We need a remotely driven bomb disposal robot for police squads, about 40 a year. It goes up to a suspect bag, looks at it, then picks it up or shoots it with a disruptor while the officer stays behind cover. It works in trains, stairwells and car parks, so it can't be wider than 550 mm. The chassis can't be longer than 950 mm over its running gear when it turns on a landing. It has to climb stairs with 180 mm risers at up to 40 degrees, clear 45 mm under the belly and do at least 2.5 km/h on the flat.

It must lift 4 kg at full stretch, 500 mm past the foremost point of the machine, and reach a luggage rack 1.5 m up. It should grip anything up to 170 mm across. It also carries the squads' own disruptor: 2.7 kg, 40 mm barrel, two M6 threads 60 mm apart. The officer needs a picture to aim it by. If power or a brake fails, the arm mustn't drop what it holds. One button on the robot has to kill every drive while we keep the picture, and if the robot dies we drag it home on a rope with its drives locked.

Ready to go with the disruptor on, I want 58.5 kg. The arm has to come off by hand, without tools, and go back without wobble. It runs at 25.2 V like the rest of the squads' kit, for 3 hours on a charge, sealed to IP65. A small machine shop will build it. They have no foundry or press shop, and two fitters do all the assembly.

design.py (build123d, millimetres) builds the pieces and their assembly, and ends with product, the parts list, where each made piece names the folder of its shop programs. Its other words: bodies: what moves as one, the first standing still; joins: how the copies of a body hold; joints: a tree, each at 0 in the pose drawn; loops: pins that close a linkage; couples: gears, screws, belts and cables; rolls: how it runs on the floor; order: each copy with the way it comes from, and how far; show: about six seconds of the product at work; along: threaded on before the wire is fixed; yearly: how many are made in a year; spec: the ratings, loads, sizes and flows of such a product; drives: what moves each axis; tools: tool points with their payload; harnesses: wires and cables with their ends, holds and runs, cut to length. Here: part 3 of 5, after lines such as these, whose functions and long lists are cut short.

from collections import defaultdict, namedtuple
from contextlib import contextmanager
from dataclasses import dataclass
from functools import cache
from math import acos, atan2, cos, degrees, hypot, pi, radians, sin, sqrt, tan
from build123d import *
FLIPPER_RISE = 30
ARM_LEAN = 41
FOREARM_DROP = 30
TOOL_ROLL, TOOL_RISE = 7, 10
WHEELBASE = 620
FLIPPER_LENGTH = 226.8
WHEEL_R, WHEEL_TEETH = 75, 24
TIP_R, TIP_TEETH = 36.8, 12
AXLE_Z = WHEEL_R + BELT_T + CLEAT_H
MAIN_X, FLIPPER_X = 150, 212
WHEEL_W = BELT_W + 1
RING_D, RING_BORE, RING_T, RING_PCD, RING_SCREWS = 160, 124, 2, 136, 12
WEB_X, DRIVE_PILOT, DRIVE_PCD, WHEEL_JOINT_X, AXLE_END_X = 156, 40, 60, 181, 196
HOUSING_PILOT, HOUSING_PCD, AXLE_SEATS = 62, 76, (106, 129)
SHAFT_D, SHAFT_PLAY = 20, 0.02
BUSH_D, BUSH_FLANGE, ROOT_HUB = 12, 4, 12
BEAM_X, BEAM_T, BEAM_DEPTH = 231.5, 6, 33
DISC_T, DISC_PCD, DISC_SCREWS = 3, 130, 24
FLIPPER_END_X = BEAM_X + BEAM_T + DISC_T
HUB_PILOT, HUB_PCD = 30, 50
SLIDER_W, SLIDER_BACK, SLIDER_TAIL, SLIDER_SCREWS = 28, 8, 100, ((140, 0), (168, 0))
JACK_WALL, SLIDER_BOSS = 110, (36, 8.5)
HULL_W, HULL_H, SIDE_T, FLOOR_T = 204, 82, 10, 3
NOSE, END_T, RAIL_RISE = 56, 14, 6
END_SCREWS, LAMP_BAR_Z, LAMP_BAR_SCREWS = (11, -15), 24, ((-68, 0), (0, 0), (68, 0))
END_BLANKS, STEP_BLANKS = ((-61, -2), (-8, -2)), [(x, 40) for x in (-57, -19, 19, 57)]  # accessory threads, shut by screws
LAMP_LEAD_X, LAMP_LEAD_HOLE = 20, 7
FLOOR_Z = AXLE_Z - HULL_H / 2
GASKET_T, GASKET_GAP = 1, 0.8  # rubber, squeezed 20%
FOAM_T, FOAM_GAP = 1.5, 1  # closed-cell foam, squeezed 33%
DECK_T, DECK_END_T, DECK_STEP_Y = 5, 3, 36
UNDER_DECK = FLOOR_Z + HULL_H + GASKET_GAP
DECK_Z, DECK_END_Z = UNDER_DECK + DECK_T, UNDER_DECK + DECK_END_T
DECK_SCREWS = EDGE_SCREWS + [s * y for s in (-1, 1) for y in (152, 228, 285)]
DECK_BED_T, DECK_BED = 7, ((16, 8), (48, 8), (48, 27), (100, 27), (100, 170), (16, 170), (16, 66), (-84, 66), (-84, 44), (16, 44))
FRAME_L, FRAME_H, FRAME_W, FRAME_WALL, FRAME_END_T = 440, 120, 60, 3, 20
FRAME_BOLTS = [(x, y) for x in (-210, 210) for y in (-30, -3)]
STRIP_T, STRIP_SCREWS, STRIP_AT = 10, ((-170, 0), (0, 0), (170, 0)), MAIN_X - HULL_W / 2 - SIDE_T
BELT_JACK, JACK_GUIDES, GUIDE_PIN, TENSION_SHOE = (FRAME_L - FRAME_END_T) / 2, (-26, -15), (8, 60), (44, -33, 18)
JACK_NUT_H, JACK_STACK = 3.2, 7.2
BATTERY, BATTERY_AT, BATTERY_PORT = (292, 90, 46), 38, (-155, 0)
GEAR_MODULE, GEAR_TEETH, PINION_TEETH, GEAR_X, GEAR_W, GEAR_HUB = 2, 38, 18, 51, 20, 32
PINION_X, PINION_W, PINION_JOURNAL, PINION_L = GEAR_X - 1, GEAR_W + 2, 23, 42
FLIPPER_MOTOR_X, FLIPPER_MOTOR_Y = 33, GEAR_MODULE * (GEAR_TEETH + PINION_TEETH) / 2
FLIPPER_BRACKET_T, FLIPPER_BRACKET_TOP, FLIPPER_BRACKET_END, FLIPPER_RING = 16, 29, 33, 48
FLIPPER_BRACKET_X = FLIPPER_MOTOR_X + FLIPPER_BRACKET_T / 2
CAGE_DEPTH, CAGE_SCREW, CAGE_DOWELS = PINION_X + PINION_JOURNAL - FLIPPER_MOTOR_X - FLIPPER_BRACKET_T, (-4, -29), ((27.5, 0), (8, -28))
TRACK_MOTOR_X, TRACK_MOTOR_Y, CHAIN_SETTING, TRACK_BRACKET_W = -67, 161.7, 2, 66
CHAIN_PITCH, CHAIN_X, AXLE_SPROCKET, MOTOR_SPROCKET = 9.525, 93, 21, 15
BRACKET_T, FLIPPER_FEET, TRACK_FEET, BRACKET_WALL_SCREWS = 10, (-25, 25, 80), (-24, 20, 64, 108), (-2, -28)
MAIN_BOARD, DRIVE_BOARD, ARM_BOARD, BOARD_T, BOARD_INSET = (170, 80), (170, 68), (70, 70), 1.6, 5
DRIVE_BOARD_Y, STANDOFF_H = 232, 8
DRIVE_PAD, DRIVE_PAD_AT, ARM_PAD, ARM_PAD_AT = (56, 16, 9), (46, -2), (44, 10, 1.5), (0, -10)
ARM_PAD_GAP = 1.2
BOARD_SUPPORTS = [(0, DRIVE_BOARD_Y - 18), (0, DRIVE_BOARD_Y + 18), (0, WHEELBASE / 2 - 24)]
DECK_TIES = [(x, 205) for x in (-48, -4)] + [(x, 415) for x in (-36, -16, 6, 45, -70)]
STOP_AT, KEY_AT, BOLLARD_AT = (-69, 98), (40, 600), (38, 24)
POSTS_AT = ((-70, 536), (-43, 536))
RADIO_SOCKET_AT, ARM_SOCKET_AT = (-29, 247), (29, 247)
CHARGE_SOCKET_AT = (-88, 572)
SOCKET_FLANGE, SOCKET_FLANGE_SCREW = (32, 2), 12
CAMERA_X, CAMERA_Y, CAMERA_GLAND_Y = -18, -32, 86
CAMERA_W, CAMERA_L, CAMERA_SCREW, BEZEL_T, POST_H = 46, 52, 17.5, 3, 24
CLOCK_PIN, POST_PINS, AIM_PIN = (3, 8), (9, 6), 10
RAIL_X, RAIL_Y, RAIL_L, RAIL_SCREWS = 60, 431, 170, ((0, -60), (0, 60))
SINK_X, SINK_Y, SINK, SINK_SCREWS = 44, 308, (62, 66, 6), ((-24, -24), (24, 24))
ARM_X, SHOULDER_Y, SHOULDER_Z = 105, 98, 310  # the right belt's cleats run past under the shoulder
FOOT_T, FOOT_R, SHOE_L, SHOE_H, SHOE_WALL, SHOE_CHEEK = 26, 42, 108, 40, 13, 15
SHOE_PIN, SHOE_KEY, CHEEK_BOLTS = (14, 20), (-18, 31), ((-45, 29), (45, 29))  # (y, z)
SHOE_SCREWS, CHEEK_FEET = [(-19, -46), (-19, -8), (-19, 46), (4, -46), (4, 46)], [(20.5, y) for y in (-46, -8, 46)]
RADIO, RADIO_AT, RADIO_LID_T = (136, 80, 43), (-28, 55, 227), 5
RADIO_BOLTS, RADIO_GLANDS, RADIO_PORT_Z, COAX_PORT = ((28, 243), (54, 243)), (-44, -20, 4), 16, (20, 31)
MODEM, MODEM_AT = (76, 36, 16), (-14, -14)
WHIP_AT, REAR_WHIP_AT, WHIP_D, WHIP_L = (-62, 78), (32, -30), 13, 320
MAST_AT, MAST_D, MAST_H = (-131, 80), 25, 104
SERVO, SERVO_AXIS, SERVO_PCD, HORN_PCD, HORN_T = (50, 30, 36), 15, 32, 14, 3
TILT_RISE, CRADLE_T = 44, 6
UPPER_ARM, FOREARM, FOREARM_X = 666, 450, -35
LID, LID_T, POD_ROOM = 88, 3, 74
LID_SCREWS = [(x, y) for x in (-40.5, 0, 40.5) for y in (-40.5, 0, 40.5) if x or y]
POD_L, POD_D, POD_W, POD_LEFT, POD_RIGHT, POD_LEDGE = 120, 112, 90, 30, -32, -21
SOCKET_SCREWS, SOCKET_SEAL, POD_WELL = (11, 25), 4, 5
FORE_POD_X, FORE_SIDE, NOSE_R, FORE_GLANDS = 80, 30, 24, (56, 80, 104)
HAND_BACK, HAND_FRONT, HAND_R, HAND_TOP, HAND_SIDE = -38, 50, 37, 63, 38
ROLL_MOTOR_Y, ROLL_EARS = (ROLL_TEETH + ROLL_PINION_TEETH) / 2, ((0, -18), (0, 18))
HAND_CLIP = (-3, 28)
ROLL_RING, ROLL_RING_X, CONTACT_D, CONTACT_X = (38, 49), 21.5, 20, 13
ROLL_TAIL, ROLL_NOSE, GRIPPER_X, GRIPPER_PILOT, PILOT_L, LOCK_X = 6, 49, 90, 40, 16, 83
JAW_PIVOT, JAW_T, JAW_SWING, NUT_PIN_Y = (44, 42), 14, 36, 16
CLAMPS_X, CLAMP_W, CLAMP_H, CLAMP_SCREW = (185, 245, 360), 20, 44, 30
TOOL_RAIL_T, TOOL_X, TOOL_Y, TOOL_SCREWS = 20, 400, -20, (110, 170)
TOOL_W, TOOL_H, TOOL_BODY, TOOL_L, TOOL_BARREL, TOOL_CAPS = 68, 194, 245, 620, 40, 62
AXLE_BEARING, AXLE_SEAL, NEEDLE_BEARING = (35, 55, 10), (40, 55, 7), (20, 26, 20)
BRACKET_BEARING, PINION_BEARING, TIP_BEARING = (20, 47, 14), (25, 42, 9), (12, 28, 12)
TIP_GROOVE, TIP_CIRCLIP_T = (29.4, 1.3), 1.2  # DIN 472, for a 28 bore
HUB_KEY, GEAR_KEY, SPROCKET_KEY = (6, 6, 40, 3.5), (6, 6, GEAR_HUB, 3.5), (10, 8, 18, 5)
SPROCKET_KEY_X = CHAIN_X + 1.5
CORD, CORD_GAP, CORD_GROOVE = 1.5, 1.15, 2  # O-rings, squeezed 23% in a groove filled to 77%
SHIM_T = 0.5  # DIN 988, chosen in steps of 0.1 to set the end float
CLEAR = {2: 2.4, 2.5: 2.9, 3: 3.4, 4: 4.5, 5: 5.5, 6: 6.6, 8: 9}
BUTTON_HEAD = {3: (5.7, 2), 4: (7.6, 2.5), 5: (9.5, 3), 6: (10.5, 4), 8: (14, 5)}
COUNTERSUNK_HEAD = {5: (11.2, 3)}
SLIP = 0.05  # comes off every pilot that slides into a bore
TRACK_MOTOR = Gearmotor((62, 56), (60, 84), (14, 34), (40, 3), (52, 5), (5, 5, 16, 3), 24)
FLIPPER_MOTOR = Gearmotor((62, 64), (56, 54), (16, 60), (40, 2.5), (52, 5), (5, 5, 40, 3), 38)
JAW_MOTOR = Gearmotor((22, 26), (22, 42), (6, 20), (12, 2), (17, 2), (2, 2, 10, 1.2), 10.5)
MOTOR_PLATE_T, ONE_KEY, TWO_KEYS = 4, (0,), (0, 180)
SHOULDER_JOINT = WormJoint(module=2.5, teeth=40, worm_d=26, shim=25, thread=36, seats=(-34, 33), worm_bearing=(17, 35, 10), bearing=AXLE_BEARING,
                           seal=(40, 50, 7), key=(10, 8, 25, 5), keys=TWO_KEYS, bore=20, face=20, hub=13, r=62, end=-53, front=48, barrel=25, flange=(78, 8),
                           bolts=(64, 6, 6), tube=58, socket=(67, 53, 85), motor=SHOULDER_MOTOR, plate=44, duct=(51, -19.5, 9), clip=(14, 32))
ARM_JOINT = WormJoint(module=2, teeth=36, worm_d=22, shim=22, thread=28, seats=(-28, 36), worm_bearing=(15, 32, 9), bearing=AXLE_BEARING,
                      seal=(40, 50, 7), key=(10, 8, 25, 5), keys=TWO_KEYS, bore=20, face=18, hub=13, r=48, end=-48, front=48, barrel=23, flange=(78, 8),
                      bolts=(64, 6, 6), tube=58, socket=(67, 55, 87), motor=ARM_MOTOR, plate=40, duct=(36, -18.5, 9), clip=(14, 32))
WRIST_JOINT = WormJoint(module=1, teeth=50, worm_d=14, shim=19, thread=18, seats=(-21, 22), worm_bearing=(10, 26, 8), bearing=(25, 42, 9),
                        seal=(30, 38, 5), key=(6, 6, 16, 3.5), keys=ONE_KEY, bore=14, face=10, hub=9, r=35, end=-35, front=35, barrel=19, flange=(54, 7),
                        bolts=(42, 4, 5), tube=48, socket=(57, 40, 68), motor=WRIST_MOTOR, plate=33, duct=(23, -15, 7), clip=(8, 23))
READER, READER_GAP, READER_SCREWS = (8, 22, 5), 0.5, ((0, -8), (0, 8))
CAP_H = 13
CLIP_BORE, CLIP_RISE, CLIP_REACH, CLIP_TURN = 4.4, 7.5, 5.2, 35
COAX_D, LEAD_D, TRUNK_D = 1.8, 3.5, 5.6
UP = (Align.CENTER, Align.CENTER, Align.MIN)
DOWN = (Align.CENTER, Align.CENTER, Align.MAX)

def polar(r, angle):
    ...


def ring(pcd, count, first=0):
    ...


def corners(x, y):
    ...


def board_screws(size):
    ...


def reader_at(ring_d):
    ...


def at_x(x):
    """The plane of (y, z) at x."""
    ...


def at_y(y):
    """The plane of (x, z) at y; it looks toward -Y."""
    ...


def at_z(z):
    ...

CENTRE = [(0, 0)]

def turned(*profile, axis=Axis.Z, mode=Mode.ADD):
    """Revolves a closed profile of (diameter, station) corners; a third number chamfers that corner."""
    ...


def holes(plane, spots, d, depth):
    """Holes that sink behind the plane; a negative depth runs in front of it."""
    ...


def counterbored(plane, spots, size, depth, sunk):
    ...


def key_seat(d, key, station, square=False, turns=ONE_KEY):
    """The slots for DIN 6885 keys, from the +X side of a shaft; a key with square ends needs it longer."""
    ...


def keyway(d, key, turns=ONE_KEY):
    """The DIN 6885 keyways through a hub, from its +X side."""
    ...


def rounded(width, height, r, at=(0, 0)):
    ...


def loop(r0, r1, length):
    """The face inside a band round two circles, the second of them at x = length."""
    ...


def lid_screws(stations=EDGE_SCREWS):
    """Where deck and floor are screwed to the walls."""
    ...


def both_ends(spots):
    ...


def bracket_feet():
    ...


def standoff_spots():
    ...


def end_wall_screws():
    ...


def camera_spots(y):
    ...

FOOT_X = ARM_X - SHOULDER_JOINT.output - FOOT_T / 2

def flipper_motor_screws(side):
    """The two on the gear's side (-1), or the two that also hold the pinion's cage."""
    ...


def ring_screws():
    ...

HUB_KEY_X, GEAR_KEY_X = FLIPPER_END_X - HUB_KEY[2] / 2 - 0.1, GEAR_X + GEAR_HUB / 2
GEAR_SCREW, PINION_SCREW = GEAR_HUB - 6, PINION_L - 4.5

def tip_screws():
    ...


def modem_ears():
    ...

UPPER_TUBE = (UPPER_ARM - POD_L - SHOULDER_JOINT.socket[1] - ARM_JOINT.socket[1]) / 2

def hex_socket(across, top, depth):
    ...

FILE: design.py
def make_button_screw(size, length):
    (head, key), height = BUTTON_HEAD[size], 0.55 * size
    with BuildPart() as screw:
        turned((0, -length), (size, -length, 0.1 * size), (size, 0), (head, 0), (head, 0.2 * height), (0.8 * head, 0.65 * height), (0.48 * head, height), (0, height))
        hex_socket(key, height, 0.65 * height)
    return screw.part


def make_countersunk_screw(size, length):
    head, key = COUNTERSUNK_HEAD[size]
    with BuildPart() as screw:
        turned((0, -length), (size, -length, 0.1 * size), (size, (size - head) / 2), (head, 0), (0, 0))
        hex_socket(key, 0, 0.4 * size)
    return screw.part


def make_set_screw(size, length):
    with BuildPart() as screw:
        turned((0, -length), (size, -length, 0.12 * size), (size, 0), (0, 0))
        hex_socket(size / 2, 0, 0.4 * length)
    return screw.part


HEXAGON = {5: (8, 3.5), 6: (10, 4)}  # ISO 4017 heads: across flats, height


def make_hex_bolt(size, length):
    with BuildPart() as bolt:
        turned((0, -length), (size, -length, 0.12 * size), (size, 0), (0, 0))
        with BuildSketch():
            RegularPolygon(HEXAGON[size][0] / 2, 6, major_radius=False)
        extrude(amount=HEXAGON[size][1])
    return bolt.part


def make_nut(size, across, height):
    with BuildPart() as nut:
        with BuildSketch():
            RegularPolygon(across / 2, 6, major_radius=False)
            Circle(size / 2, mode=Mode.SUBTRACT)
        extrude(amount=height)
    return nut.part


def make_o_ring(bore):
    with BuildPart() as seal:
        Torus((bore + CORD) / 2, CORD / 2)
    return seal.part


def make_thermal_pad(length, width, thickness):
    with BuildPart() as pad:
        Box(length, width, thickness, align=UP)
    return pad.part


def make_sleeve(bore, outside, length):
    with BuildPart() as sleeve:
        turned((bore, 0), (outside, 0), (outside, length), (bore, length))
    return sleeve.part


def make_shim(bore, outside, thickness):
    return make_sleeve(bore + 0.1, outside - 0.1, thickness)


def make_duct_liner(d):
    return make_sleeve(d - 0.8, d - SLIP, 7)


def make_inner_ring(bore, outside, width):
    race = bore + 0.32 * (outside - bore)
    with BuildPart() as inner:
        turned((bore, 0, 0.3), (race, 0), (race, width), (bore, width, 0.3))
    return inner.part


def make_outer_ring(bore, outside, width):
    """With its balls and seals."""
    race, land = bore + 0.32 * (outside - bore) + 0.06, outside - 0.3 * (outside - bore)
    with BuildPart() as outer:
        turned((race, 0.3), (land, 0.3), (land, 0), (outside, 0, 0.3), (outside, width, 0.3), (land, width), (land, width - 0.3), (race, width - 0.3))
    return outer.part


def make_shaft_seal(bore, outside, width):
    with BuildPart() as seal:
        turned((outside - 3, 0), (outside, 0, 0.3), (outside, width), (bore + 2, width), (bore, width - 2), (bore, width - 3), (bore + 3, width - 1.5), (outside - 3, width - 1.5))
    return seal.part


def circlip_sizes(shaft):
    """DIN 471: groove diameter and thickness."""
    return {25: (23.9, 1.2), 35: (33, 1.5)}[shaft]


def make_circlip(shaft):
    groove, thickness = circlip_sizes(shaft)
    with BuildPart() as clip:
        turned((groove, 0), (groove + 7, 0), (groove + 7, thickness), (groove, thickness))
        Box(shaft, 3, 4, align=(Align.MIN, Align.CENTER, Align.CENTER), mode=Mode.SUBTRACT)
    return clip.part


def make_bore_circlip():
    """DIN 472, drawn sprung into its groove; it thins toward its two lugs."""
    r, width, lug, gap, eye, turns = TIP_GROOVE[0] / 2, 2.9, 4.8, 5.4, 2, (-23, 23)
    with BuildPart() as clip:
        with BuildSketch():
            Circle(r)
            with Locations((0.2 * width, 0)):
                Circle(r - 0.8 * width, mode=Mode.SUBTRACT)
            with Locations(*[Rot(0, 0, turn) for turn in turns]), Locations((r, 0)):
                RectangleRounded(2 * lug, lug, 1)
            Circle(r, mode=Mode.INTERSECT)
            Rectangle(2 * r, gap, align=(Align.MIN, Align.CENTER), mode=Mode.SUBTRACT)
        extrude(amount=TIP_CIRCLIP_T)
        holes(at_z(TIP_CIRCLIP_T), [polar(r - lug + eye, turn) for turn in turns], eye, TIP_CIRCLIP_T)
    return clip.part


def make_key(width, height, length):
    with BuildPart() as key:
        with BuildSketch(at_x(0)):
            SlotOverall(length, width, rotation=90)
        extrude(amount=height)
    return key.part


def make_square_key(width, height, length):
    with BuildPart() as key:
        Box(height, width, length, align=(Align.MIN, Align.CENTER, Align.CENTER))
    return key.part


def make_gearmotor(m):
    with BuildPart() as motor:
        length = m.head[1] + m.motor[1]
        turned((0, -length), (m.motor[0] - 1, -length, 1), (m.motor[0] - 1, -m.head[1]), (m.head[0], -m.head[1]), (m.head[0], 0),
               (m.boss[0] - SLIP, 0), (m.boss[0] - SLIP, m.boss[1]), (0, m.boss[1]))
        if m.screws:
            holes(at_z(0), ring(m.screws[0], 4, 45), m.screws[1], 2.5 * m.screws[1])
        else:
            with BuildSketch():
                SlotOverall(44, 12, rotation=90)
            extrude(amount=-3)
            holes(at_z(0), ROLL_EARS, CLEAR[3], 3)
        holes(at_z(m.boss[1]), CENTRE, m.shaft[0] + 0.06, m.boss[1] + 16)
        holes(at_z(-13), CENTRE, m.shaft[0] + 4.2, 3)
    return motor.part


def make_motor_shaft(m):
    d, length = m.shaft
    with BuildPart() as shaft:
        turned((0, -15.9), (d + 4, -15.9), (d + 4, -13.1), (d, -13.1), (d, length, 0.5), (0, length))
        key_seat(d, m.key, m.key_at)
    return shaft.part


def sprocket_r(teeth):
    return CHAIN_PITCH / (2 * sin(pi / teeth))


def make_sprocket(teeth, bore, key, hub):
    """ISO 606 06B-1, with finished bore, keyway and set screw."""
    r = sprocket_r(teeth)
    with BuildPart() as sprocket:
        with BuildSketch():
            Circle(r + 2)
            with PolarLocations(r, teeth):
                Circle(3.3, mode=Mode.SUBTRACT)
        extrude(amount=2.6, both=True)
        with Locations((0, 0, -9)):
            Cylinder(r - 6.5, hub, align=UP)
        holes(at_z(-9), CENTRE, bore, -hub)
        keyway(bore, key)
        holes(at_x(0), [(0, -6)], 4, r)
    return sprocket.part


def make_chain():
    r0, r1 = sprocket_r(AXLE_SPROCKET), sprocket_r(MOTOR_SPROCKET)
    with BuildPart() as chain:
        with BuildSketch():
            add(loop(r0 + 4.1, r1 + 4.1, TRACK_MOTOR_Y))
            add(loop(r0 - 4.1, r1 - 4.1, TRACK_MOTOR_Y), mode=Mode.SUBTRACT)
        extrude(amount=5.5, both=True)
        extrude(loop(r0 + 2, r1 + 2, TRACK_MOTOR_Y), 2.85, both=True, mode=Mode.SUBTRACT)  # links and rollers
    return chain.part


def make_encoder_reader():
    with BuildPart() as reader:
        Box(*READER, align=UP)
        counterbored(at_z(READER[2]), READER_SCREWS, 2.5, READER[2], 2.5)
    return reader.part


def make_battery():
    with BuildPart() as case:
        extrude(rounded(*BATTERY[:2], 4), BATTERY[2])
    return case.part


def make_modem():
    with BuildPart() as case:
        extrude(rounded(*MODEM[:2], 4), MODEM[2])
        with BuildSketch():
            SlotCenterToCenter(2 * modem_ears()[1][0], 7.8)
        extrude(amount=3)
        holes(at_z(3), modem_ears(), CLEAR[3], 3)
    return case.part


def make_standoff():
    with BuildPart() as standoff:
        with BuildSketch():
            RegularPolygon(2.75, 6, major_radius=False)
        extrude(amount=STANDOFF_H)
        Cylinder(1.5, FLOOR_T, align=DOWN)
        holes(at_z(STANDOFF_H), CENTRE, 3, 6)
    return standoff.part


def make_tie_mount():
    with BuildPart() as mount:
        Box(12.5, 12.5, 3.2, align=UP)
        with Locations((0, 0, 1)):
            Box(13, 3.4, 1.3, align=UP, mode=Mode.SUBTRACT)
    return mount.part


def make_cable_clip():
    with BuildPart() as clip:
        with BuildSketch(at_x(0)):
            Rectangle(CLIP_REACH + 2.6, 1.6, align=(Align.MAX, Align.MIN))
            with Locations((0, CLIP_RISE)):
                Rectangle(2.6, CLIP_RISE, align=(Align.CENTER, Align.MAX))
                Circle(CLIP_BORE / 2 + 0.8)
                Circle(CLIP_BORE / 2, mode=Mode.SUBTRACT)
        extrude(amount=2.5, both=True)
        holes(at_z(1.6), [(0, -CLIP_REACH)], CLEAR[2.5], 1.6)
    return clip.part

def make_light_bar():
    with BuildPart() as bar:
        with BuildSketch():
            SlotOverall(150, 11)
        extrude(amount=4)
        with Locations(*[(x, 0, 4) for x in (-54, -36, -18, 18, 36, 54)]):
            Cone(4, 2.5, 2, align=UP)
        holes(at_z(4), LAMP_BAR_SCREWS, CLEAR[3], 4)
    return bar.part


def make_cable_gland(cable):
    """Drawn tightened onto its cable."""
    with BuildPart() as gland:
        turned((0, -6), (12, -6), (12, 0), (13, 0), (13, 6), (15, 6), (15, 17, 2.5), (0, 17))
        with BuildSketch():
            RegularPolygon(7.5, 6, major_radius=False)
        extrude(amount=3.5)
        holes(at_z(17), CENTRE, cable + 0.1, 23)
        holes(at_z(6), CENTRE, 8, 12)
    return gland.part


def make_blanking_plug():
    with BuildPart() as plug:
        turned((0, -6), (16, -6, 0.5), (16, 0), (19, 0), (19, 4, 1), (0, 4))
        hex_socket(8, 4, 4)
    return plug.part


def make_deck_socket():
    with BuildPart() as socket:
        turned((0, -10), (16, -10), (16, 12), (13, 12), (13, 4), (0, 4))
        with BuildSketch():
            RegularPolygon(10, 6, major_radius=False)
        extrude(amount=3)
    return socket.part


def make_deck_plug():
    """Angled; its cable leaves along -Y."""
    with BuildPart() as plug:
        turned((0, 12), (16, 12), (16, 5), (20, 5), (20, 20), (17, 20), (17, 42, 3), (0, 42))
        with Locations(at_y(0)), Locations((0, 31)):
            Cone(7.5, 6, 40, align=UP)
    return plug.part


def make_socket_cap():
    with BuildPart() as cap:
        turned((0, 12), (16, 12), (16, 5), (20, 5), (20, 16, 1.5), (0, 16))
    return cap.part


def make_payload_socket():
    with BuildPart() as socket:
        turned((0, -6), (12, -6), (12, 12), (9, 12), (9, 4), (0, 4))
        with BuildSketch():
            RegularPolygon(7.5, 6, major_radius=False)
        extrude(amount=3)
    return socket.part


def make_payload_plug():
    with BuildPart() as plug:
        turned((0, 12), (12, 12), (12, 5), (15, 5), (15, 17), (13, 17), (11, 34), (7, 40), (0, 40))
    return plug.part


def make_stop_body():
    with BuildPart() as body:
        turned((0, -28), (15, -28), (15, -10), (16, -10), (16, 0), (44, 0), (44, 2), (31, 4), (29, 11), (12.1, 11), (12.1, -2), (0, -2))
    return body.part


def make_stop_head():
    with BuildPart() as head:
        turned((0, 2), (12, 2), (12, 15), (28, 15), (31, 18), (31, 27, 2), (0, 28))
    return head.part


def make_key_switch():
    with BuildPart() as switch:
        turned((0, -18), (16, -18), (16, 0), (24, 0), (22, 7), (8.1, 7), (8.1, -6), (0, -6))
    return switch.part


def make_switch_key():
    with BuildPart() as key:
        with BuildSketch(at_y(2)) as flag:
            Polygon((-22, 10), (22, 10), (22, 34), (-22, 34), align=None)
            fillet(flag.vertices(), 3)
        extrude(amount=4)
        turned((0, -5.9), (8, -5.9), (8, 14), (0, 14))
    return key.part


def make_binding_posts():
    with BuildPart() as posts:
        with BuildSketch():
            SlotOverall(34, 15, rotation=90)
        extrude(amount=4)
        with Locations((0, -9.5, 4), (0, 9.5, 4)):
            Cone(6, 5, 16, align=UP)
            Cylinder(3.4, 13, align=DOWN)
        holes(at_z(20), ((0, -9.5), (0, 9.5)), 4.1, 12)  # 4 mm sockets at 19 mm
        holes(at_z(4), CENTRE, CLEAR[3], 4)
    return posts.part


def make_camera_module():
    """A board camera behind a sealed window with a ring of LEDs."""
    with BuildPart() as module:
        turned((0, -20), (30, -20), (30, -3), (35.8, -3), (35.8, 0), (20, 0), (18, 4), (12, 4), (11, 2), (0, 2))
        with PolarLocations(13, 8):
            Cylinder(1.5, 1.5, align=UP)
    return module.part


def make_gripper_camera():
    with BuildPart() as camera:
        turned((0, -13), (19, -13), (19, 1, 0.5), (12, 1), (10, 0), (0, 0))
        with Locations((0, 0, 1)), PolarLocations(7.5, 8):
            Cylinder(1.2, 0.8, align=UP)
    return camera.part


def make_whip():
    with BuildPart() as whip:
        turned((0, -10), (8, -10), (8, 0), (WHIP_D, 0), (WHIP_D - 2, WHIP_L - 18), (WHIP_D + 1, WHIP_L - 18), (WHIP_D + 1, WHIP_L, 2), (0, WHIP_L))
    return whip.part


def make_antenna_base(d, height):
    with BuildPart() as base:
        turned((0, -8), (12, -8), (12, 0), (d, 0, 1), (d, height, 2), (8, height), (8, height - 12), (0, height - 12))
    return base.part


def make_servo_case():
    with BuildPart() as case:
        with BuildSketch():
            with Locations((SERVO[0] / 2 - SERVO_AXIS, 0)):
                RectangleRounded(SERVO[0], SERVO[1], 3)
        extrude(amount=-SERVO[2])
        holes(at_z(0), CENTRE, 20.1, 4)
        holes(at_z(-SERVO[2]), ring(SERVO_PCD, 4, 45), 2.5, -6)
    return case.part


def make_servo_horn():
    with BuildPart() as horn:
        turned((0, -3.9), (20, -3.9), (20, HORN_T), (0, HORN_T))
        holes(at_z(HORN_T), ring(HORN_PCD, 4, 45), 2.5, 6)
    return horn.part


def make_slip_ring_stator():
    length = ROLL_TAIL - 2 - HAND_BACK
    with BuildPart() as stator:
        turned((0, -3), (40, -3), (40, 0), (22, 0), (22, length), (8.1, length), (8.1, length - 15), (0, length - 15))
        holes(at_z(0), ring(32, 3), CLEAR[3], 3)
    return stator.part


def make_slip_ring_rotor():
    """Its head carries the spring contacts, drawn pressed in."""
    with BuildPart() as rotor:
        turned((0, ROLL_TAIL - 16.9), (8 - SLIP, ROLL_TAIL - 16.9), (8 - SLIP, ROLL_TAIL - 1), (CONTACT_D - SLIP, ROLL_TAIL - 1), (CONTACT_D - SLIP, CONTACT_X - 1, 0.5), (0, CONTACT_X - 1))
        with Locations(*[(*polar(1.2 * k, 135 * k), CONTACT_X) for k in range(8)]):
            Cylinder(0.45, 1, align=DOWN)
    return rotor.part


def make_contact_plate():
    """Sits on the back of the jaw motor; its concentric tracks meet the spring contacts as the gripper is pushed home."""
    back = GRIPPER_X - JAW_MOTOR.head[1] - JAW_MOTOR.motor[1]
    with BuildPart() as plate:
        turned((0, CONTACT_X), (34.6, CONTACT_X, 1), (34.6, CONTACT_X + 3), (23, CONTACT_X + 3), (23, back + 3), (JAW_MOTOR.motor[0] - 0.9, back + 3), (JAW_MOTOR.motor[0] - 0.9, back), (0, back))
    return plate.part


def make_dowel(d, length):
    with BuildPart() as pin:
        turned((0, 0), (d, 0, 0.6), (d, length, 0.6), (0, length))
    return pin.part


def make_work_lamp():
    """On an M6 stud; it shines along +X."""
    with BuildPart() as lamp:
        turned((0, -22), (30, -22, 3), (34, 0), (44, 12), (44, 24), (38, 24), (38, 22), (0, 22), axis=Axis.X)
        turned((0, -38), (6, -38), (6, -28), (14, -28), (14, 0), (0, 0))
    return lamp.part


def make_tool_body():
    """The carried tool is a bought payload, and only its outside is drawn. X runs forward from its rear face."""
    w, h = TOOL_W / 2, TOOL_H / 2
    half = [(h, 10), (h - 7, 22), (h - 22, w), (22 - h, w), (7 - h, 22), (-h, 10)]
    with BuildPart() as body:
        with BuildSketch(at_x(0)):
            Polygon(*half, *[(y, -z) for y, z in reversed(half)], align=None)
        extrude(amount=TOOL_BODY)
        with BuildSketch():
            Polygon((0, -h - 1), (TOOL_BODY - 45, -h - 1), (TOOL_BODY, -30), (TOOL_BODY, 30), (TOOL_BODY - 45, h + 1), (0, h + 1),
                    (0, 29), (25, 29), (25, -29), (0, -29), align=None)
        extrude(amount=TOOL_W, both=True, mode=Mode.INTERSECT)
        turned((0, TOOL_BODY), (TOOL_BARREL, TOOL_BODY), (TOOL_BARREL, TOOL_L, 2), (0, TOOL_L), axis=Axis.X)
        with Locations((130, 0, w)), GridLocations(10, 0, 17, 1):
            Box(4.7, 21, 4, align=UP)
        holes(at_x(0), [(-TOOL_CAPS, 0), (TOOL_CAPS, 0)], 39, -3)
        holes(at_z(-w), [(x, 0) for x in TOOL_SCREWS], 6, -13)
    return body.part


def make_tool_cap():
    with BuildPart() as cap:
        turned((0, 3), (39, 3), (39, -2, 1), (0, -2), axis=Axis.X)
    return cap.part


def make_tool_knob():
    with BuildPart() as knob:
        turned((0, 25), (52, 25), (52, -8, 2), (38, -8), (38, -22, 2), (8, -22), (8, -26), (0, -26), axis=Axis.X)
    return knob.part


# ---------------------------------------------------------------- Where each copy goes, in the order of assembly

PLACES, BODIES, JOINS, JOINTS, COUPLES, DRIVES, SCREWS = defaultdict(list), {"hull": []}, [], [], [], [], {}
STEPS, CAMERAS, GLANDS = [[]], {}, {}
X, Y, Z = Vector(1, 0, 0), Vector(0, 1, 0), Vector(0, 0, 1)
WORLD, FLIP = Location(), Rot(180, 0, 0)
HALVES = {"rear": WORLD, "front": Pos(0, WHEELBASE) * Rot(0, 0, 180)}
SCREW_STANDARDS = {"Cap screw": "ISO4762", "Button screw": "ISO7380", "Countersunk screw": "ISO10642", "Set screw": "ISO4026", "Hex bolt": "ISO4017"}


def frame(origin, x, z):
    return Plane(origin, x_dir=x, z_dir=z).location


def point(place, *xyz):
    return [round(v, 3) for v in (place * Pos(*xyz)).position]


def way(place, direction):
    return [round(v, 6) for v in (place * Pos(direction)).position - place.position]


def put_unit(parts, toward=Z, travel=40, **step):
    """One step: (piece, place, body) for each copy; toward is where it comes from, as the first copy sees it."""
    names = []
    for piece, place, body in parts:
        PLACES[piece].append(place)
        names.append(f"{piece}-{len(PLACES[piece])}")
        BODIES.setdefault(body, []).append(names[-1])
    STEPS[-1].append({"put": names, **({} if {"in_place", "path"} & set(step) else {"from": way(parts[0][1], toward), "travel": travel}), **step})
    return names


def put(piece, place, body="hull", toward=Z, travel=40, **step):
    return put_unit([(piece, place, body)], toward, travel, **step)[0]


def screws(kind, size, length, face, spots=CENTRE, body="hull", clear=2):
    """A2-70, set in medium thread locker, which also seals the threads that go through a wall."""
    piece = f"{kind} M{size}x{length}"
    SCREWS[piece] = {"bought": f"{SCREW_STANDARDS[kind]} M{size}x{length}", "material": "stainless steel 304", "finish": "stainless steel"}
    return put_unit([(piece, face * Pos(*spot), body) for spot in spots], travel=length + clear)


@contextmanager
def group(name, place, toward=Z, travel=60, **step):
    STEPS.append([])
    yield
    steps = STEPS.pop()
    STEPS[-1] += [{"group": name, "steps": steps}, {"put": ["@" + name], **(step or {"from": way(place, toward), "travel": travel})}]


def join(a, b, how="press"):
    JOINS.append([a, b, how])
    return a


def bed(a, *others):
    for other in others:
        join(a, other, "glue")  # flange sealant, which seals and parts again, while screws carry the load
    return a


def hinge(name, on, moves, place, span=None, axis=Z):
    JOINTS.append({"name": name, "type": "hinge", "on": on, "moves": moves, "at": point(place, 0, 0, 0), "axis": way(place, axis), **({"range": span} if span else {})})


def couple(follows, drive, between, **how):
    COUPLES.append({"follows": follows, "drive": drive, "between": between, **how})


def drive(joint, motor, rated, peak, speed, brake=True):
    DRIVES.append({"joint": joint, "by": motor, "rated": rated, "peak": peak, "speed": speed, "brake": brake})


def sized(name, size):
    return f"{name} {size[0]}x{size[1]}x{size[2]}"


def put_bearing(size, place, housing, outer_body, inner_body, toward=Z, fit="press"):
    """Seats it in the housing, and gives its inner ring."""
    outer, inner = put_unit([(sized("Outer ring", size), place, outer_body), (sized("Inner ring", size), place, inner_body)], toward, 90)
    join(outer, housing, fit)
    return inner


def put_key(key, shaft, d, station, body, kind="Key"):
    return put(sized(kind, key), shaft * Pos(d / 2 - key[3], 0, station), body, X, key[3] + 4)


def put_square_keys(key, shaft, d, station, body, turns=TWO_KEYS):
    for turn in turns:
        put_key(key, shaft * Rot(0, 0, turn), d, station, body, "Square key")


def put_dowels(piece, places, host, body="hull", toward=Z):
    for dowel in put_unit([(piece, place, body) for place in places], toward, 20):
        join(dowel, host)


def put_motor(name, m, place, body, shaft_body, turn=0, travel=60, toward=-Z):
    with group(f"keyed motor of {shaft_body}", place, toward, travel):
        unit = put_unit([(name, place, body), (name + " shaft", place * Rot(0, 0, turn), shaft_body)])
        put_key(m.key, place * Rot(0, 0, turn), m.shaft[0], m.key_at, shaft_body)
    return unit


def put_o_ring(bore, place, body):
    put(f"O-ring {bore - 2 * CORD:g}", place, body, in_place="opened")  # stretched over its pilot into the groove


def put_foam(piece, face, body):
    """Gives the face on which the lid comes to lie."""
    put(piece, face * Pos(0, 0, (FOAM_GAP - FOAM_T) / 2), body, travel=20)
    return face * Pos(0, 0, FOAM_GAP)


def put_reader(place, body):
    put("Encoder reader", place, body)
    screws("Cap screw", 2.5, 6, place * Pos(0, 0, READER[2] - 2.5), READER_SCREWS, body)


def put_encoder(bore, ring_place, shaft, shaft_body, face, spot, body):
    join(put(f"Encoder ring {bore}", ring_place, shaft_body, travel=300), shaft, "glue")
    put_reader(face * Pos(*spot), body)


def put_gland(place, cable=LEAD_D, body="hull"):
    GLANDS[put(f"Cable gland {cable}", place, body)] = place


def put_clip(place, body):
    put("Cable clip", place, body)
    screws("Cap screw", 2.5, 5, place * Pos(0, -CLIP_REACH, 1.6), body=body)


def joint_clip(j):
    return Pos(*j.clip, j.back) * Rot(0, 0, CLIP_TURN) * FLIP


def put_tie_mounts(places, plate):
    for mount in put_unit([("Tie mount", place, "hull") for place in places]):
        join(mount, plate, "glue")


def put_camera(name, place, body, toward=Y):
    """It looks along the place's Z, with Y up."""
    CAMERAS[name] = place
    with group(name, place, toward, 30):
        shell = put("Camera body", place, body)
        put_gland(place * Pos(0, 0, -CAMERA_L) * FLIP, body=body)
        join(put("Camera module", place, body), shell, "glue")
        put("Camera bezel", place, body)
        screws("Button screw", 3, 8, place * Pos(0, 0, BEZEL_T), corners(CAMERA_SCREW, CAMERA_SCREW), body)
    return shell


def put_posted_camera(name, base, plate, screw, body):
    """On a post that one screw holds to a plate and two dowels clock; it looks along the base's X."""
    with group(name + " post", base):
        post = put("Camera post", base, body)
        put_dowels("Clock pin", [base * Pos(-POST_PINS[0], 0, -3)], post, body, -Z)
        put_dowels("Clock pin", [base * Pos(-POST_PINS[1], 0, POST_H + 3 - CLOCK_PIN[1])], post, body)
    bed(put_camera(name, base * frame((CAMERA_L / 2, 0, POST_H + CAMERA_W / 2), Y, X), body), post)
    screws("Button screw", 6, screw, base * Pos(0, 0, -plate) * FLIP, body=body)
    return post


def side_name(end, side):
    return "right" if (side > 0) == (end == "rear") else "left"


def wheel_body(end, side):
    return f"{end} {side_name(end, side)} wheel"


def axle(end, side, rise=0):
    """Z runs outward along an axle; X points away from the hull's middle, raised by rise."""
    return HALVES[end] * frame((0, 0, AXLE_Z), (0, -cos(radians(rise)), sin(radians(rise))), side * X)


UNDER_FLOOR = Pos(0, 0, FLOOR_Z - FLOOR_T)


def from_below(kind, size, length, face, spots, body="hull"):
    return screws(kind, size, length, face * FLIP, [(x, -y) for x, y in spots], body)


def fit_flipper_drive(end):
    half, pair, rotor = HALVES[end], f"{end} flippers", f"{end} flipper motor"
    plate, line = half * frame((FLIPPER_MOTOR_X, 0, AXLE_Z), Y, X), axle(end, 1, FLIPPER_RISE)
    face, turn = plate * Pos(FLIPPER_MOTOR_Y, 0), 180 + (180 + (FLIPPER_RISE - 180) * GEAR_TEETH) / PINION_TEETH
    with group(f"{end} flipper drive", half, Z, 100):
        bracket = put("Flipper bracket", plate)
        inner = put_bearing(BRACKET_BEARING, plate, bracket, "hull", pair, -Z)
        motor = put_motor("Flipper motor", FLIPPER_MOTOR, face, "hull", rotor, turn)
        cheek, hub = face * Pos(0, 0, FLIPPER_BRACKET_T), face * Pos(0, 0, PINION_X - FLIPPER_MOTOR_X) * Rot(0, 0, turn)
        screws("Cap screw", 5, 20, cheek * Pos(0, 0, -6), flipper_motor_screws(-1))
        shaft = join(put("Flipper shaft", line, pair, travel=300), inner, "glue")
        put_square_keys(GEAR_KEY, line, SHAFT_D, GEAR_KEY_X, pair)
        gear = put("Flipper gear", line * Pos(0, 0, GEAR_X), pair, travel=200)
        screws("Set screw", 5, 8, line * frame((0, SHAFT_D / 2 + 8, GEAR_X + GEAR_SCREW), X, Y), body=pair)
        put_dowels("Flange dowel", [cheek * Pos(*spot, -8) for spot in CAGE_DOWELS], bracket)
        with group(f"{end} pinion", face):
            cage = put("Pinion cage", cheek)
            race = put_bearing(PINION_BEARING, cheek * Pos(0, 0, CAGE_DEPTH), cage, "hull", rotor)
            pinion = join(put("Flipper pinion", hub, rotor, -Z, 60), race)
        for length, spots in ((60, flipper_motor_screws(1)), (45, [CAGE_SCREW])):
            screws("Cap screw", 5, length, cheek * Pos(0, 0, CAGE_DEPTH + PINION_BEARING[2]), spots)
        screws("Set screw", 4, 4, hub * frame((-FLIPPER_MOTOR.shaft[0] / 2 - 4, 0, PINION_SCREW), Y, -X), body=rotor)
        put_encoder(SHAFT_D, plate * Pos(0, 0, -1) * FLIP, shaft, pair, plate * FLIP, reader_at(FLIPPER_RING), "hull")
    from_below("Button screw", 5, 12, half * UNDER_FLOOR, bracket_feet()[0])
    bed(bracket, "Floor-1")
    hinge(pair, "hull", pair, line, axis=-Z)
    hinge(rotor, "hull", rotor, face, axis=-Z)
    couple(rotor, pair, [pinion, gear], ratio=-GEAR_TEETH / PINION_TEETH)
    drive(pair, motor, 120, 150, 20)  # 58 N m through the spur gears; the clutch slips at the peak


def fit_sprocket(piece, place, bore, body):
    sprocket = put(piece, place, body, Z if bore < 20 else -Z)
    screws("Set screw", 4, 8, place * frame((-bore / 2 - 8, 0, -6), Y, -X), body=body)
    return sprocket


def fit_track_drive(end):
    half, rotor = HALVES[end], f"{side_name(end, -1)} track motor"
    face = half * frame((TRACK_MOTOR_X, TRACK_MOTOR_Y, AXLE_Z), -Y, -X)
    with group(f"{end} track drive", half, Z, 100):
        bed(put("Track bracket", face), "Floor-1")
        motor = put_motor("Track motor", TRACK_MOTOR, face, "hull", rotor)
        screws("Button screw", 5, 20, face * Pos(0, 0, BRACKET_T), ring(TRACK_MOTOR.screws[0], 4, 45))
        fit_sprocket("Motor sprocket", face * Pos(0, 0, CHAIN_X + TRACK_MOTOR_X), TRACK_MOTOR.shaft[0], rotor)
    from_below("Button screw", 5, 12, half * UNDER_FLOOR, bracket_feet()[1])
    hinge(rotor, "hull", rotor, Pos(face.position), axis=-X)
    drive(wheel_body(end, -1), motor, 24, 36, 640)


def fit_end_wall(end):
    wall, web = HALVES[end] * frame((0, END_T - NOSE, AXLE_Z), X, -Y), END_T - RAIL_RISE
    plate = put("End wall", wall)
    bed(plate, "Floor-1", plate.replace("End wall", "Flipper bracket"))
    screws("Button screw", 5, 16, wall * Pos(0, 0, web), [(FLIPPER_BRACKET_X, z) for z in BRACKET_WALL_SCREWS])
    screws("Button screw", 4, 6, wall * Pos(0, 0, web), END_BLANKS)
    join(put(f"Duct liner {LAMP_LEAD_HOLE}", wall * Pos(LAMP_LEAD_X, LAMP_BAR_Z)), plate, "glue")
    bed(put("Light bar", wall * Pos(0, LAMP_BAR_Z, web)), plate)
    screws("Cap screw", 3, 10, wall * Pos(0, LAMP_BAR_Z, web + 4), LAMP_BAR_SCREWS)


def fit_axle(end, side, plate):
    """The shaft is pressed into the outboard bearing while a tube through the open housing backs its inner ring.
    The inboard bearing follows under a dolly that bears on both its rings, with shaft and housing both backed."""
    line, body = axle(end, side), wheel_body(end, side)
    housing = bed(put("Axle housing", line), plate)
    screws("Cap screw", 5, 16, line * Pos(0, 0, HULL_W / 2 + SIDE_T + 6), ring(HOUSING_PCD, 4, 45))
    outboard = put_bearing(AXLE_BEARING, line * Pos(0, 0, AXLE_SEATS[1]), housing, "hull", body)
    join(put(sized("Shaft seal", AXLE_SEAL), line * Pos(0, 0, AXLE_SEATS[1] + AXLE_BEARING[2])), housing)
    shaft = put("Wheel shaft", line, body, travel=80)
    join(outboard, shaft)
    join(put_bearing(AXLE_BEARING, line * Pos(0, 0, AXLE_SEATS[0]), housing, "hull", body, -Z), shaft)
    join(put("Needle bearing", line * Pos(0, 0, AXLE_END_X - NEEDLE_BEARING[2]), body), shaft)
    put("Circlip 35", line * Pos(0, 0, AXLE_SEATS[0] - 1.5), body, -Z, 30)
    if side < 0:
        put_key(SPROCKET_KEY, line, AXLE_BEARING[0], SPROCKET_KEY_X, body)
        fit_sprocket("Axle sprocket", line * Pos(0, 0, CHAIN_X), AXLE_BEARING[0], body)
    hinge(body, "hull", body, Pos(*point(line, 0, 0, MAIN_X)), axis=-X)


def side_axles(end):
    """The two axles of the side whose track is driven from the other end."""
    return (end, 1), ("front" if end == "rear" else "rear", -1)


def side_face(end):
    return HALVES[end] * frame((HULL_W / 2, WHEELBASE / 2, AXLE_Z), Y, X)


def fit_side(end):
    plate = side_face(end)
    with group(f"{side_name(end, 1)} side", plate, Z, 170):
        wall = bed(put("Side plate", plate), "Floor-1", "End wall-1", "End wall-2")
        for station in side_axles(end):
            fit_axle(*station, wall)
    screws("Button screw", 5, 20, plate * Pos(0, 0, SIDE_T), end_wall_screws())


RING_FLIP = Rot(0, 0, 360 / WHEEL_TEETH) * FLIP


def fit_ring(place, body):
    put("Wheel ring", place, body)
    screws("Button screw", 3, 8, place * Pos(0, 0, RING_T), ring_screws(), body)


def put_belt(kind, name, place, body, toward, travel):
    with group(f"{name} belt", place, toward, travel):
        cord = put(f"{kind} belt cord", place, body)
        band = join(put(f"{kind} belt", place, body, travel=60), cord, "overmould")
    return band


def fit_tension_shoe(name, box):
    jack = box * Pos(BELT_JACK, FRAME_H / 2, STRIP_AT)
    put("Jack lock nut", jack * frame((0, 0, 0), X, Y))
    screws("Hex bolt", 6, 45, jack * frame((0, JACK_NUT_H, 0), X, Y))
    with group(f"{name} tension shoe", jack, Y):
        shoe = put("Tension shoe", jack)
        put_dowels("Guide pin", [jack * frame((0, STRIP_T - 1, z), X, -Y) for z in JACK_GUIDES], shoe)


def fit_track(end):
    box, left = side_face(end) * Pos(0, 0, SIDE_T), side_name(end, 1) == "left"
    with group(f"{side_name(end, 1)} track frame", box):
        section = bed(put("Track frame", box), f"Side plate-{1 + left}")
        join(put("Corner bar", box, toward=X, travel=FRAME_L), section, "glue")
        for turn in (0, 180) if left else ():
            join(put("Battery cradle", box * Pos(BATTERY_AT, 0, FRAME_WALL) * Rot(0, 0, turn), toward=X, travel=150), section, "glue")
        for turn, piece in ((0, "Jack block"), (180, "Frame end")):
            join(put(piece, box * Rot(0, 0, turn) * frame((FRAME_L / 2 - FRAME_END_T, 0, FRAME_WALL), Y, X)), section, "glue")
        fit_tension_shoe(side_name(end, 1), box)
        for turn, piece in ((0, "Upper strip"), (180, "Slide strip")):
            strip = box * Rot(0, 0, turn) * frame((0, FRAME_H / 2, STRIP_AT), X, Y)
            put(piece, strip)
            screws("Cap screw", 3, 8, strip * Pos(0, 0, STRIP_T - 5), STRIP_SCREWS)
        join(put("Port sleeve", box * Pos(*BATTERY_PORT, -4), toward=-Z, travel=15), section)
        if left:
            put("Battery", box * Pos(BATTERY_AT, 0, FRAME_WALL), travel=70)
    screws("Cap screw", 6, 12, box * Pos(0, 0, FRAME_WALL), FRAME_BOLTS, clear=FRAME_W)
    wheels = []
    for station in side_axles(end):
        with group(wheel_body(*station), axle(*station), Z, 130):
            wheels.append(put("Main wheel", axle(*station), wheel_body(*station)))
            fit_ring(axle(*station) * Pos(0, 0, MAIN_X - WHEEL_W / 2) * RING_FLIP, wheel_body(*station))
    band = put_belt("Main", side_name(end, 1), axle(end, 1) * Pos(0, 0, MAIN_X) * Rot(0, 0, 180), "hull", Z, 130)
    for station in side_axles(end):
        fit_ring(axle(*station) * Pos(0, 0, MAIN_X + WHEEL_W / 2), wheel_body(*station))
    couple(*[wheel_body(*station) for station in side_axles(end)], wheels, belt=band)


def fit_flipper(end, side):
    line, arm, body, pair = axle(end, side), axle(end, side, FLIPPER_RISE), wheel_body(end, side), f"{end} flippers"
    name, tip = f"{end} {side_name(end, side)} tip", arm * Pos(FLIPPER_LENGTH, 0, FLIPPER_X)
    with group(f"{end} {side_name(end, side)} root", line, Z, 70):
        root = put("Root wheel", line, body)
        fit_ring(line * Pos(0, 0, FLIPPER_X - WHEEL_W / 2) * RING_FLIP, body)
    put_unit([("Wheel bush", line * Pos(*spot, WHEEL_JOINT_X + ROOT_HUB), body) for spot in ring(DRIVE_PCD, 3)], travel=80)
    screws("Cap screw", 8, 50, line * Pos(0, 0, WHEEL_JOINT_X + ROOT_HUB + BUSH_FLANGE), ring(DRIVE_PCD, 3), body)
    put("Thrust washer", arm * Pos(0, 0, AXLE_END_X + 0.2), pair, travel=60)
    put(sized("Shim", (SHAFT_D, 28, SHIM_T)), arm * Pos(0, 0, AXLE_END_X + 1.7), pair, travel=60)
    put_square_keys(HUB_KEY, arm, SHAFT_D, HUB_KEY_X, pair)
    put("Flipper hub", arm, pair, travel=60)
    put("Hub cap", arm * Pos(0, 0, FLIPPER_END_X), pair)
    screws("Button screw", 6, 12, arm * Pos(0, 0, FLIPPER_END_X + 3), body=pair)
    with group(f"{end} {side_name(end, side)} flipper", arm, Z, 80):
        put("Flipper beam", arm * Pos(0, 0, BEAM_X), pair)
        put("Flipper disc", arm * Pos(0, 0, BEAM_X + BEAM_T), pair)
        screws("Button screw", 3, 8, arm * Pos(0, 0, FLIPPER_END_X), ring(DISC_PCD, DISC_SCREWS), pair)
        with group(name + " tensioner", tip, -Z):
            slider = put("Tensioner", tip, pair)
            inner = put_bearing(TIP_BEARING, tip * Pos(0, 0, -TIP_BEARING[2] / 2), slider, pair, name, -Z)
            put("Bore circlip", tip * Pos(0, 0, -TIP_BEARING[2] / 2 - TIP_CIRCLIP_T), pair, -Z, 20)
            put("Jack nut", tip * frame((-SLIDER_TAIL, 0, 0), Y, -X), pair)
            screws("Hex bolt", 5, 20, arm * frame((JACK_WALL + HEXAGON[5][1], 0, FLIPPER_X), Y, -X), body=pair)
        from_below("Cap screw", 6, 25, arm * Pos(0, 0, FLIPPER_X - 7), SLIDER_SCREWS, pair)
        join(put("Tip axle", tip, name, travel=60), inner)
        faces, halves = [tip * Rot(0, 0, 180 / TIP_TEETH) * turn for turn in (WORLD, FLIP)], []
        for face in faces:
            halves.append(put("Tip wheel", face, name))
        band = put_belt("Flipper", name, arm * Pos(0, 0, FLIPPER_X), pair, -Z, 70)
        for face in faces:
            put("Tip disc", face * Pos(0, 0, WHEEL_W / 2), name)
            screws("Button screw", 3, 8, face * Pos(0, 0, WHEEL_W / 2 + RING_T), tip_screws(), name)
            put("Hub cap", face * Pos(0, 0, WHEEL_W / 2 + RING_T + 0.5), name)
            screws("Button screw", 6, 12, face * Pos(0, 0, WHEEL_W / 2 + RING_T + 3.5), body=name)
    screws("Button screw", 8, 20, arm * Pos(0, 0, FLIPPER_END_X), ring(HUB_PCD, 3, 60), pair)
    hinge(name, pair, name, Pos(tip.position), axis=-X)
    for half in halves:
        couple(name, body, [half, root], belt=band)


DECK, DECK_END, DECK_BELOW = Pos(0, 0, DECK_Z), Pos(0, 0, DECK_END_Z), Pos(0, 0, UNDER_DECK)
SHOE = DECK * Pos(FOOT_X, SHOULDER_Y)


def fit_boards():
    for support in put_unit([("Board support", Pos(*spot, FLOOR_Z), "hull") for spot in both_ends(BOARD_SUPPORTS)]):
        join(support, "Floor-1", "glue")
    put_unit([("Standoff", Pos(*spot, FLOOR_Z), "hull") for spot in standoff_spots()])
    put("Main board", Pos(0, WHEELBASE / 2, FLOOR_Z + STANDOFF_H), travel=90)
    for half in HALVES.values():
        join(put(sized("Thermal pad", DRIVE_PAD), half * Pos(0, DRIVE_BOARD_Y, FLOOR_Z) * Pos(*DRIVE_PAD_AT)), "Floor-1", "glue")
        put("Drive board", half * Pos(0, DRIVE_BOARD_Y, FLOOR_Z + STANDOFF_H), travel=90)
    screws("Cap screw", 3, 6, Pos(0, 0, FLOOR_Z + STANDOFF_H + BOARD_T), standoff_spots())


def fit_deck():
    put("Deck gasket", Pos(0, 0, UNDER_DECK - (GASKET_GAP + GASKET_T) / 2))
    with group("deck", WORLD):
        put_tie_mounts([DECK_BELOW * Pos(*spot) * FLIP for spot in DECK_TIES], put("Deck", DECK_BELOW))
        screws("Cap screw", 4, 6, DECK, STEP_BLANKS)
        with group("arm shoe", SHOE):
            shoe = bed(put("Arm shoe", SHOE), "Deck-1")
            put_dowels("Flange dowel", [SHOE * frame((4 - FOOT_T / 2, *SHOE_KEY), Y, -X)], shoe)
            bed(put("Shoe cheek", SHOE, toward=X), "Deck-1")
            screws("Button screw", 8, 30, SHOE * at_x(FOOT_T / 2 + SHOE_CHEEK).location, CHEEK_BOLTS)
        from_below("Button screw", 6, 25, SHOE * Pos(0, 0, -DECK_T - DECK_BED_T), SHOE_SCREWS + CHEEK_FEET)
        for side in (-1, 1):
            put("Accessory rail", DECK * Pos(side * RAIL_X, RAIL_Y))
            screws("Button screw", 4, 8, DECK * Pos(side * RAIL_X, RAIL_Y, 3), RAIL_SCREWS)
            put("Deck heat sink", DECK * Pos(side * SINK_X, SINK_Y))
            screws("Cap screw", 3, 8, DECK * Pos(side * SINK_X, SINK_Y, 3), SINK_SCREWS)
        for spot in camera_spots(CAMERA_GLAND_Y):
            put_gland(DECK * Pos(*spot))
        put_unit([("Deck socket", DECK * Pos(*spot), "hull") for spot in (RADIO_SOCKET_AT, ARM_SOCKET_AT)])
        put("Socket flange", DECK * Pos(*RADIO_SOCKET_AT))
        screws("Button screw", 3, 6, DECK * Pos(*RADIO_SOCKET_AT, SOCKET_FLANGE[1]), corners(SOCKET_FLANGE_SCREW, SOCKET_FLANGE_SCREW))
        for piece in ("Charge socket", "Socket cap"):
            put(piece, DECK * Pos(*CHARGE_SOCKET_AT))
        put_unit([("Stop button", DECK * Pos(*STOP_AT), "hull"), ("Stop button head", DECK * Pos(*STOP_AT), "stop button")])
        put_unit([("Key switch", DECK_END * Pos(*KEY_AT), "hull"), ("Switch key", DECK_END * Pos(*KEY_AT), "key")])
        put_unit([("Panel nut", DECK_BELOW * Pos(*spot, z) * FLIP, "hull") for spot, z in ((STOP_AT, 3), (KEY_AT, 0), (RADIO_SOCKET_AT, 0), (ARM_SOCKET_AT, 0), (CHARGE_SOCKET_AT, 0))])
        bed("Deck-1", *put_unit([("Binding posts", DECK * Pos(*spot), "hull") for spot in POSTS_AT]))
        screws("Cap screw", 3, 10, DECK * Pos(0, 0, 4), POSTS_AT)
        for end, spot, turn in zip(HALVES, camera_spots(CAMERA_Y), (-90, 90)):
            bed(put_posted_camera(f"{end} camera", DECK_END * Pos(*spot) * Rot(0, 0, turn), DECK_END_T + DECK_BED_T, 45, "hull"), "Deck-1")
        bed(put("Bollard", DECK_END * Pos(*BOLLARD_AT)), "Deck-1")
        from_below("Button screw", 8, 30, DECK_BELOW * Pos(0, 0, -DECK_BED_T), [BOLLARD_AT])
    screws("Cap screw", 4, 12, DECK, [s for s in lid_screws(DECK_SCREWS) if DECK_STEP_Y < s[1] < WHEELBASE - DECK_STEP_Y])
    screws("Cap screw", 4, 10, DECK_END, [s for s in lid_screws(DECK_SCREWS) if not DECK_STEP_Y < s[1] < WHEELBASE - DECK_STEP_Y], clear=160)
    JOINTS.append({"name": "stop button", "type": "slide", "on": "hull", "moves": "stop button", "at": [*STOP_AT, DECK_Z], "axis": [0, 0, -1], "range": [0, 4]})
    hinge("key", "hull", "key", DECK_END * Pos(*KEY_AT), [0, 90])  # off, drive at 45, drive with the payload outputs allowed at 90

def fit_worm_joint(name, j, kind, place, turn, body, output):
    """A gearbox on body, with its shaft on output and turned by turn. The wheel goes in first, the worm is screwed into it, and the motor comes last.
    It is packed with grease."""
    rotor, line, out = f"{name} worm", place * frame((0, j.centre, 0), -Y, X), place * Rot(0, 0, turn)
    floor, (circle, size) = place * frame((j.socket[1], j.centre, 0), Y, X), j.motor.screws
    housing, spin = put(f"{kind} housing", place, body), j.teeth * (turn - 90) % 360
    inner = put_bearing(j.bearing, place * Pos(0, 0, -j.seat), housing, body, output)
    wheel = put(f"{kind} worm wheel", out, output, travel=45)
    with group(f"{name} output", place, Z, 70):
        cover = put(f"{kind} cover", place, body)
        put_o_ring(j.room, place * Pos(0, 0, j.barrel - 2), body)
        outer = put_bearing(j.bearing, place * Pos(0, 0, j.hub), cover, body, output, -Z)
        join(put(sized("Shaft seal", j.seal), place * Pos(0, 0, j.seat), body), cover)
        shaft = join(put("Wrist shaft" if j is WRIST_JOINT else "Joint shaft", out, output, travel=70), outer)
        put_square_keys(j.key, out, j.bearing[0], 0, output, j.keys)
    join(inner, shaft)
    screws("Cap screw", 3, 12 if j.cover - j.barrel > 5 else 10 if j.cover - j.barrel > 4 else 8, place * Pos(0, 0, j.cover), j.cover_screws, body)
    put(f"Circlip {j.bearing[0]}", out * Pos(0, 0, -j.seat) * FLIP, output, travel=20)
    screw = put(f"{kind} worm", line * Rot(0, 0, spin), rotor, Z, j.socket[2] - j.end, lead=pi * j.module, at=point(line, 0, 0, 0))
    for station, toward in ((j.seats[1], Z), (j.seats[0] - j.worm_bearing[2], -Z)):
        join(put_bearing(j.worm_bearing, line * Pos(0, 0, station), housing, body, rotor, toward, "glue"), screw)
    screws("Set screw", 6, 5, line * frame((-j.barrel, 0, j.grease_plug), Y, -X), body=body)
    join(put(f"Duct liner {j.duct[2]}", place * frame((j.socket[1], *j.duct[:2]), Y, -X), body, -Z), housing, "glue")
    with group(f"{name} motor and plate", floor, Z, 80):
        put(f"{kind} motor plate", floor, body)
        motor = put_motor(f"{name.title()} motor", j.motor, line * Pos(0, 0, j.motor_x) * FLIP, body, rotor, -spin)
        from_below("Cap screw", size, 12 if size == 3 else 10, floor * Pos(0, 0, -1), ring(circle, 4, 45), body)
    screws("Cap screw", 3, 10, floor * Pos(0, 0, MOTOR_PLATE_T), j.plate_screws, body)
    put(sized("Shim", (j.shim, j.worm_bearing[1], SHIM_T)), line * Pos(0, 0, j.seats[0] - j.worm_bearing[2]) * FLIP, body)
    with group(f"{name} worm cap", line, -Z):
        put(f"{kind} worm cap", line * Pos(0, 0, j.end) * FLIP, body)
        put_o_ring(j.worm_bearing[1], line * Pos(0, 0, j.end + 1.5), body)
    from_below("Cap screw", 3, 12, line * Pos(0, 0, j.end - 4), j.cap_screws, body)
    back = place * Pos(0, 0, j.back) * FLIP
    put_encoder(j.bearing[0], back, shaft, output, back, reader_at(j.ring), body)
    put_clip(place * joint_clip(j), body)
    hinge(rotor, body, rotor, line)
    return motor, [screw, wheel]


def fit_cable_cap(j, kind, place, body):
    put(f"{kind} cap gasket", place * Pos(0, 0, j.back - (FOAM_GAP + FOAM_T) / 2), body, -Z, 20)
    put(f"{kind} cable cap", place * Pos(0, 0, j.back - FOAM_GAP), body, -Z, 20)
    from_below("Button screw", 3, 18, place * Pos(0, 0, j.back - FOAM_GAP - CAP_H), j.cover_screws[1:], body)


def fit_tube(name, piece, j, place, body):
    line = place * frame((j.socket[1], j.centre, 0), Y, X)
    with group(f"{name} tube", line, Z, 180):
        put(piece, line, body)
        put_o_ring(j.tube_end, line * Pos(0, 0, SOCKET_SEAL), body)
    for turn in range(0, 360, 90):
        screws("Button screw", 3, 8, line * Rot(0, 0, turn) * at_x(j.socket[0] / 2).location, [(0, z) for z in SOCKET_SCREWS], body)


def pin_tube(j, place, tube, pod, body):
    join(tube, pod, "glue")
    for turn in (WORLD, FLIP):
        screws("Button screw", 4, 8, place * turn * Pos(0, 0, j.tube / 2), body=body)


def fit_pod_board(place, pod, body):
    join(put(sized("Thermal pad", ARM_PAD), place * Pos(*ARM_PAD_AT, POD_LEDGE - (ARM_PAD_GAP + ARM_PAD[2]) / 2), body, travel=70), pod, "glue")
    put("Arm board", place * Pos(0, 0, POD_LEDGE), body, travel=70)
    screws("Cap screw", 3, 6, place * Pos(0, 0, POD_LEDGE + BOARD_T), board_screws(ARM_BOARD), body)


def fit_pod_lid(place, body):
    face = put_foam("Pod gasket", place, body)
    put("Pod lid", face, body, travel=20)
    screws("Button screw", 3, 8, face * Pos(0, 0, LID_T), LID_SCREWS, body)


SHOULDER = frame((ARM_X, SHOULDER_Y, SHOULDER_Z), (0, sin(radians(ARM_LEAN)), cos(radians(ARM_LEAN))), -X)
FOOT = SHOULDER * Pos(0, 0, SHOULDER_JOINT.output) * Rot(0, 0, -ARM_LEAN)
# The tube is in line with the worms
POD = SHOULDER * Pos(SHOULDER_JOINT.socket[1] + UPPER_TUBE + POD_L / 2, SHOULDER_JOINT.centre)
ELBOW = SHOULDER * Pos(UPPER_ARM, SHOULDER_JOINT.centre + ARM_JOINT.centre) * Rot(0, 0, 180)
ELBOW_TURN = FOREARM_DROP - ARM_LEAN - 90
FORE = ELBOW * Pos(0, 0, ARM_X - FOREARM_X) * Rot(0, 0, ELBOW_TURN)
WRIST = FORE * Pos(FOREARM, -WRIST_JOINT.centre) * Rot(0, 180, 0)
HAND = WRIST * Rot(0, 0, 180) * Pos(0, 0, WRIST_JOINT.output + HAND_SIDE)
ROLL = HAND * frame((0, 0, 0), Y, X)
GRIP = HAND * Pos(GRIPPER_X, 0) * Rot(-90, 0, 0)
MOUNT = FORE * Rot(TOOL_ROLL, 0, 0)
TOOL = MOUNT * Pos(TOOL_X, TOOL_Y, CLAMP_H + TOOL_RAIL_T + TOOL_W / 2) * Rot(0, 0, -TOOL_RISE)
BOX = Pos(*RADIO_AT)
MAST = Pos(*MAST_AT, RADIO_AT[2] + RADIO[2] + RADIO_LID_T)
PAN = MAST * Pos(0, 0, MAST_H + SERVO[2] + HORN_T)
TILT = PAN * frame((-21, 0, TILT_RISE), -Z, -X)
FORE_WALLS = [FORE * frame((x, -POD_W / 2, 12), X, -Y) for x in FORE_GLANDS]
FORE_BUSH = FORE * frame((FORE_POD_X - POD_ROOM / 2 - 10, 0, 0), Y, X)
PALM_CLIP = HAND * Pos(*HAND_CLIP, 8 - HAND_SIDE) * Rot(0, 0, 90)
ROLL_READER = HAND * Pos(ROLL_RING_X, 0, 8 - HAND_SIDE) * Rot(0, 0, 90)
RADIO_WALLS = [BOX * frame((x, RADIO[1] / 2, RADIO_PORT_Z), X, Y) for x in RADIO_GLANDS]
COAX_WALL = BOX * frame((COAX_PORT[0], -RADIO[1] / 2, COAX_PORT[1]), X, -Y)


def nut_x(angle):
    """Where the jaw nut stands when each jaw has opened by angle."""
    return JAW_PIVOT[0] + (JAW_PIVOT[1] - NUT_PIN_Y) * tan(radians(angle - JAW_SWING / 2))
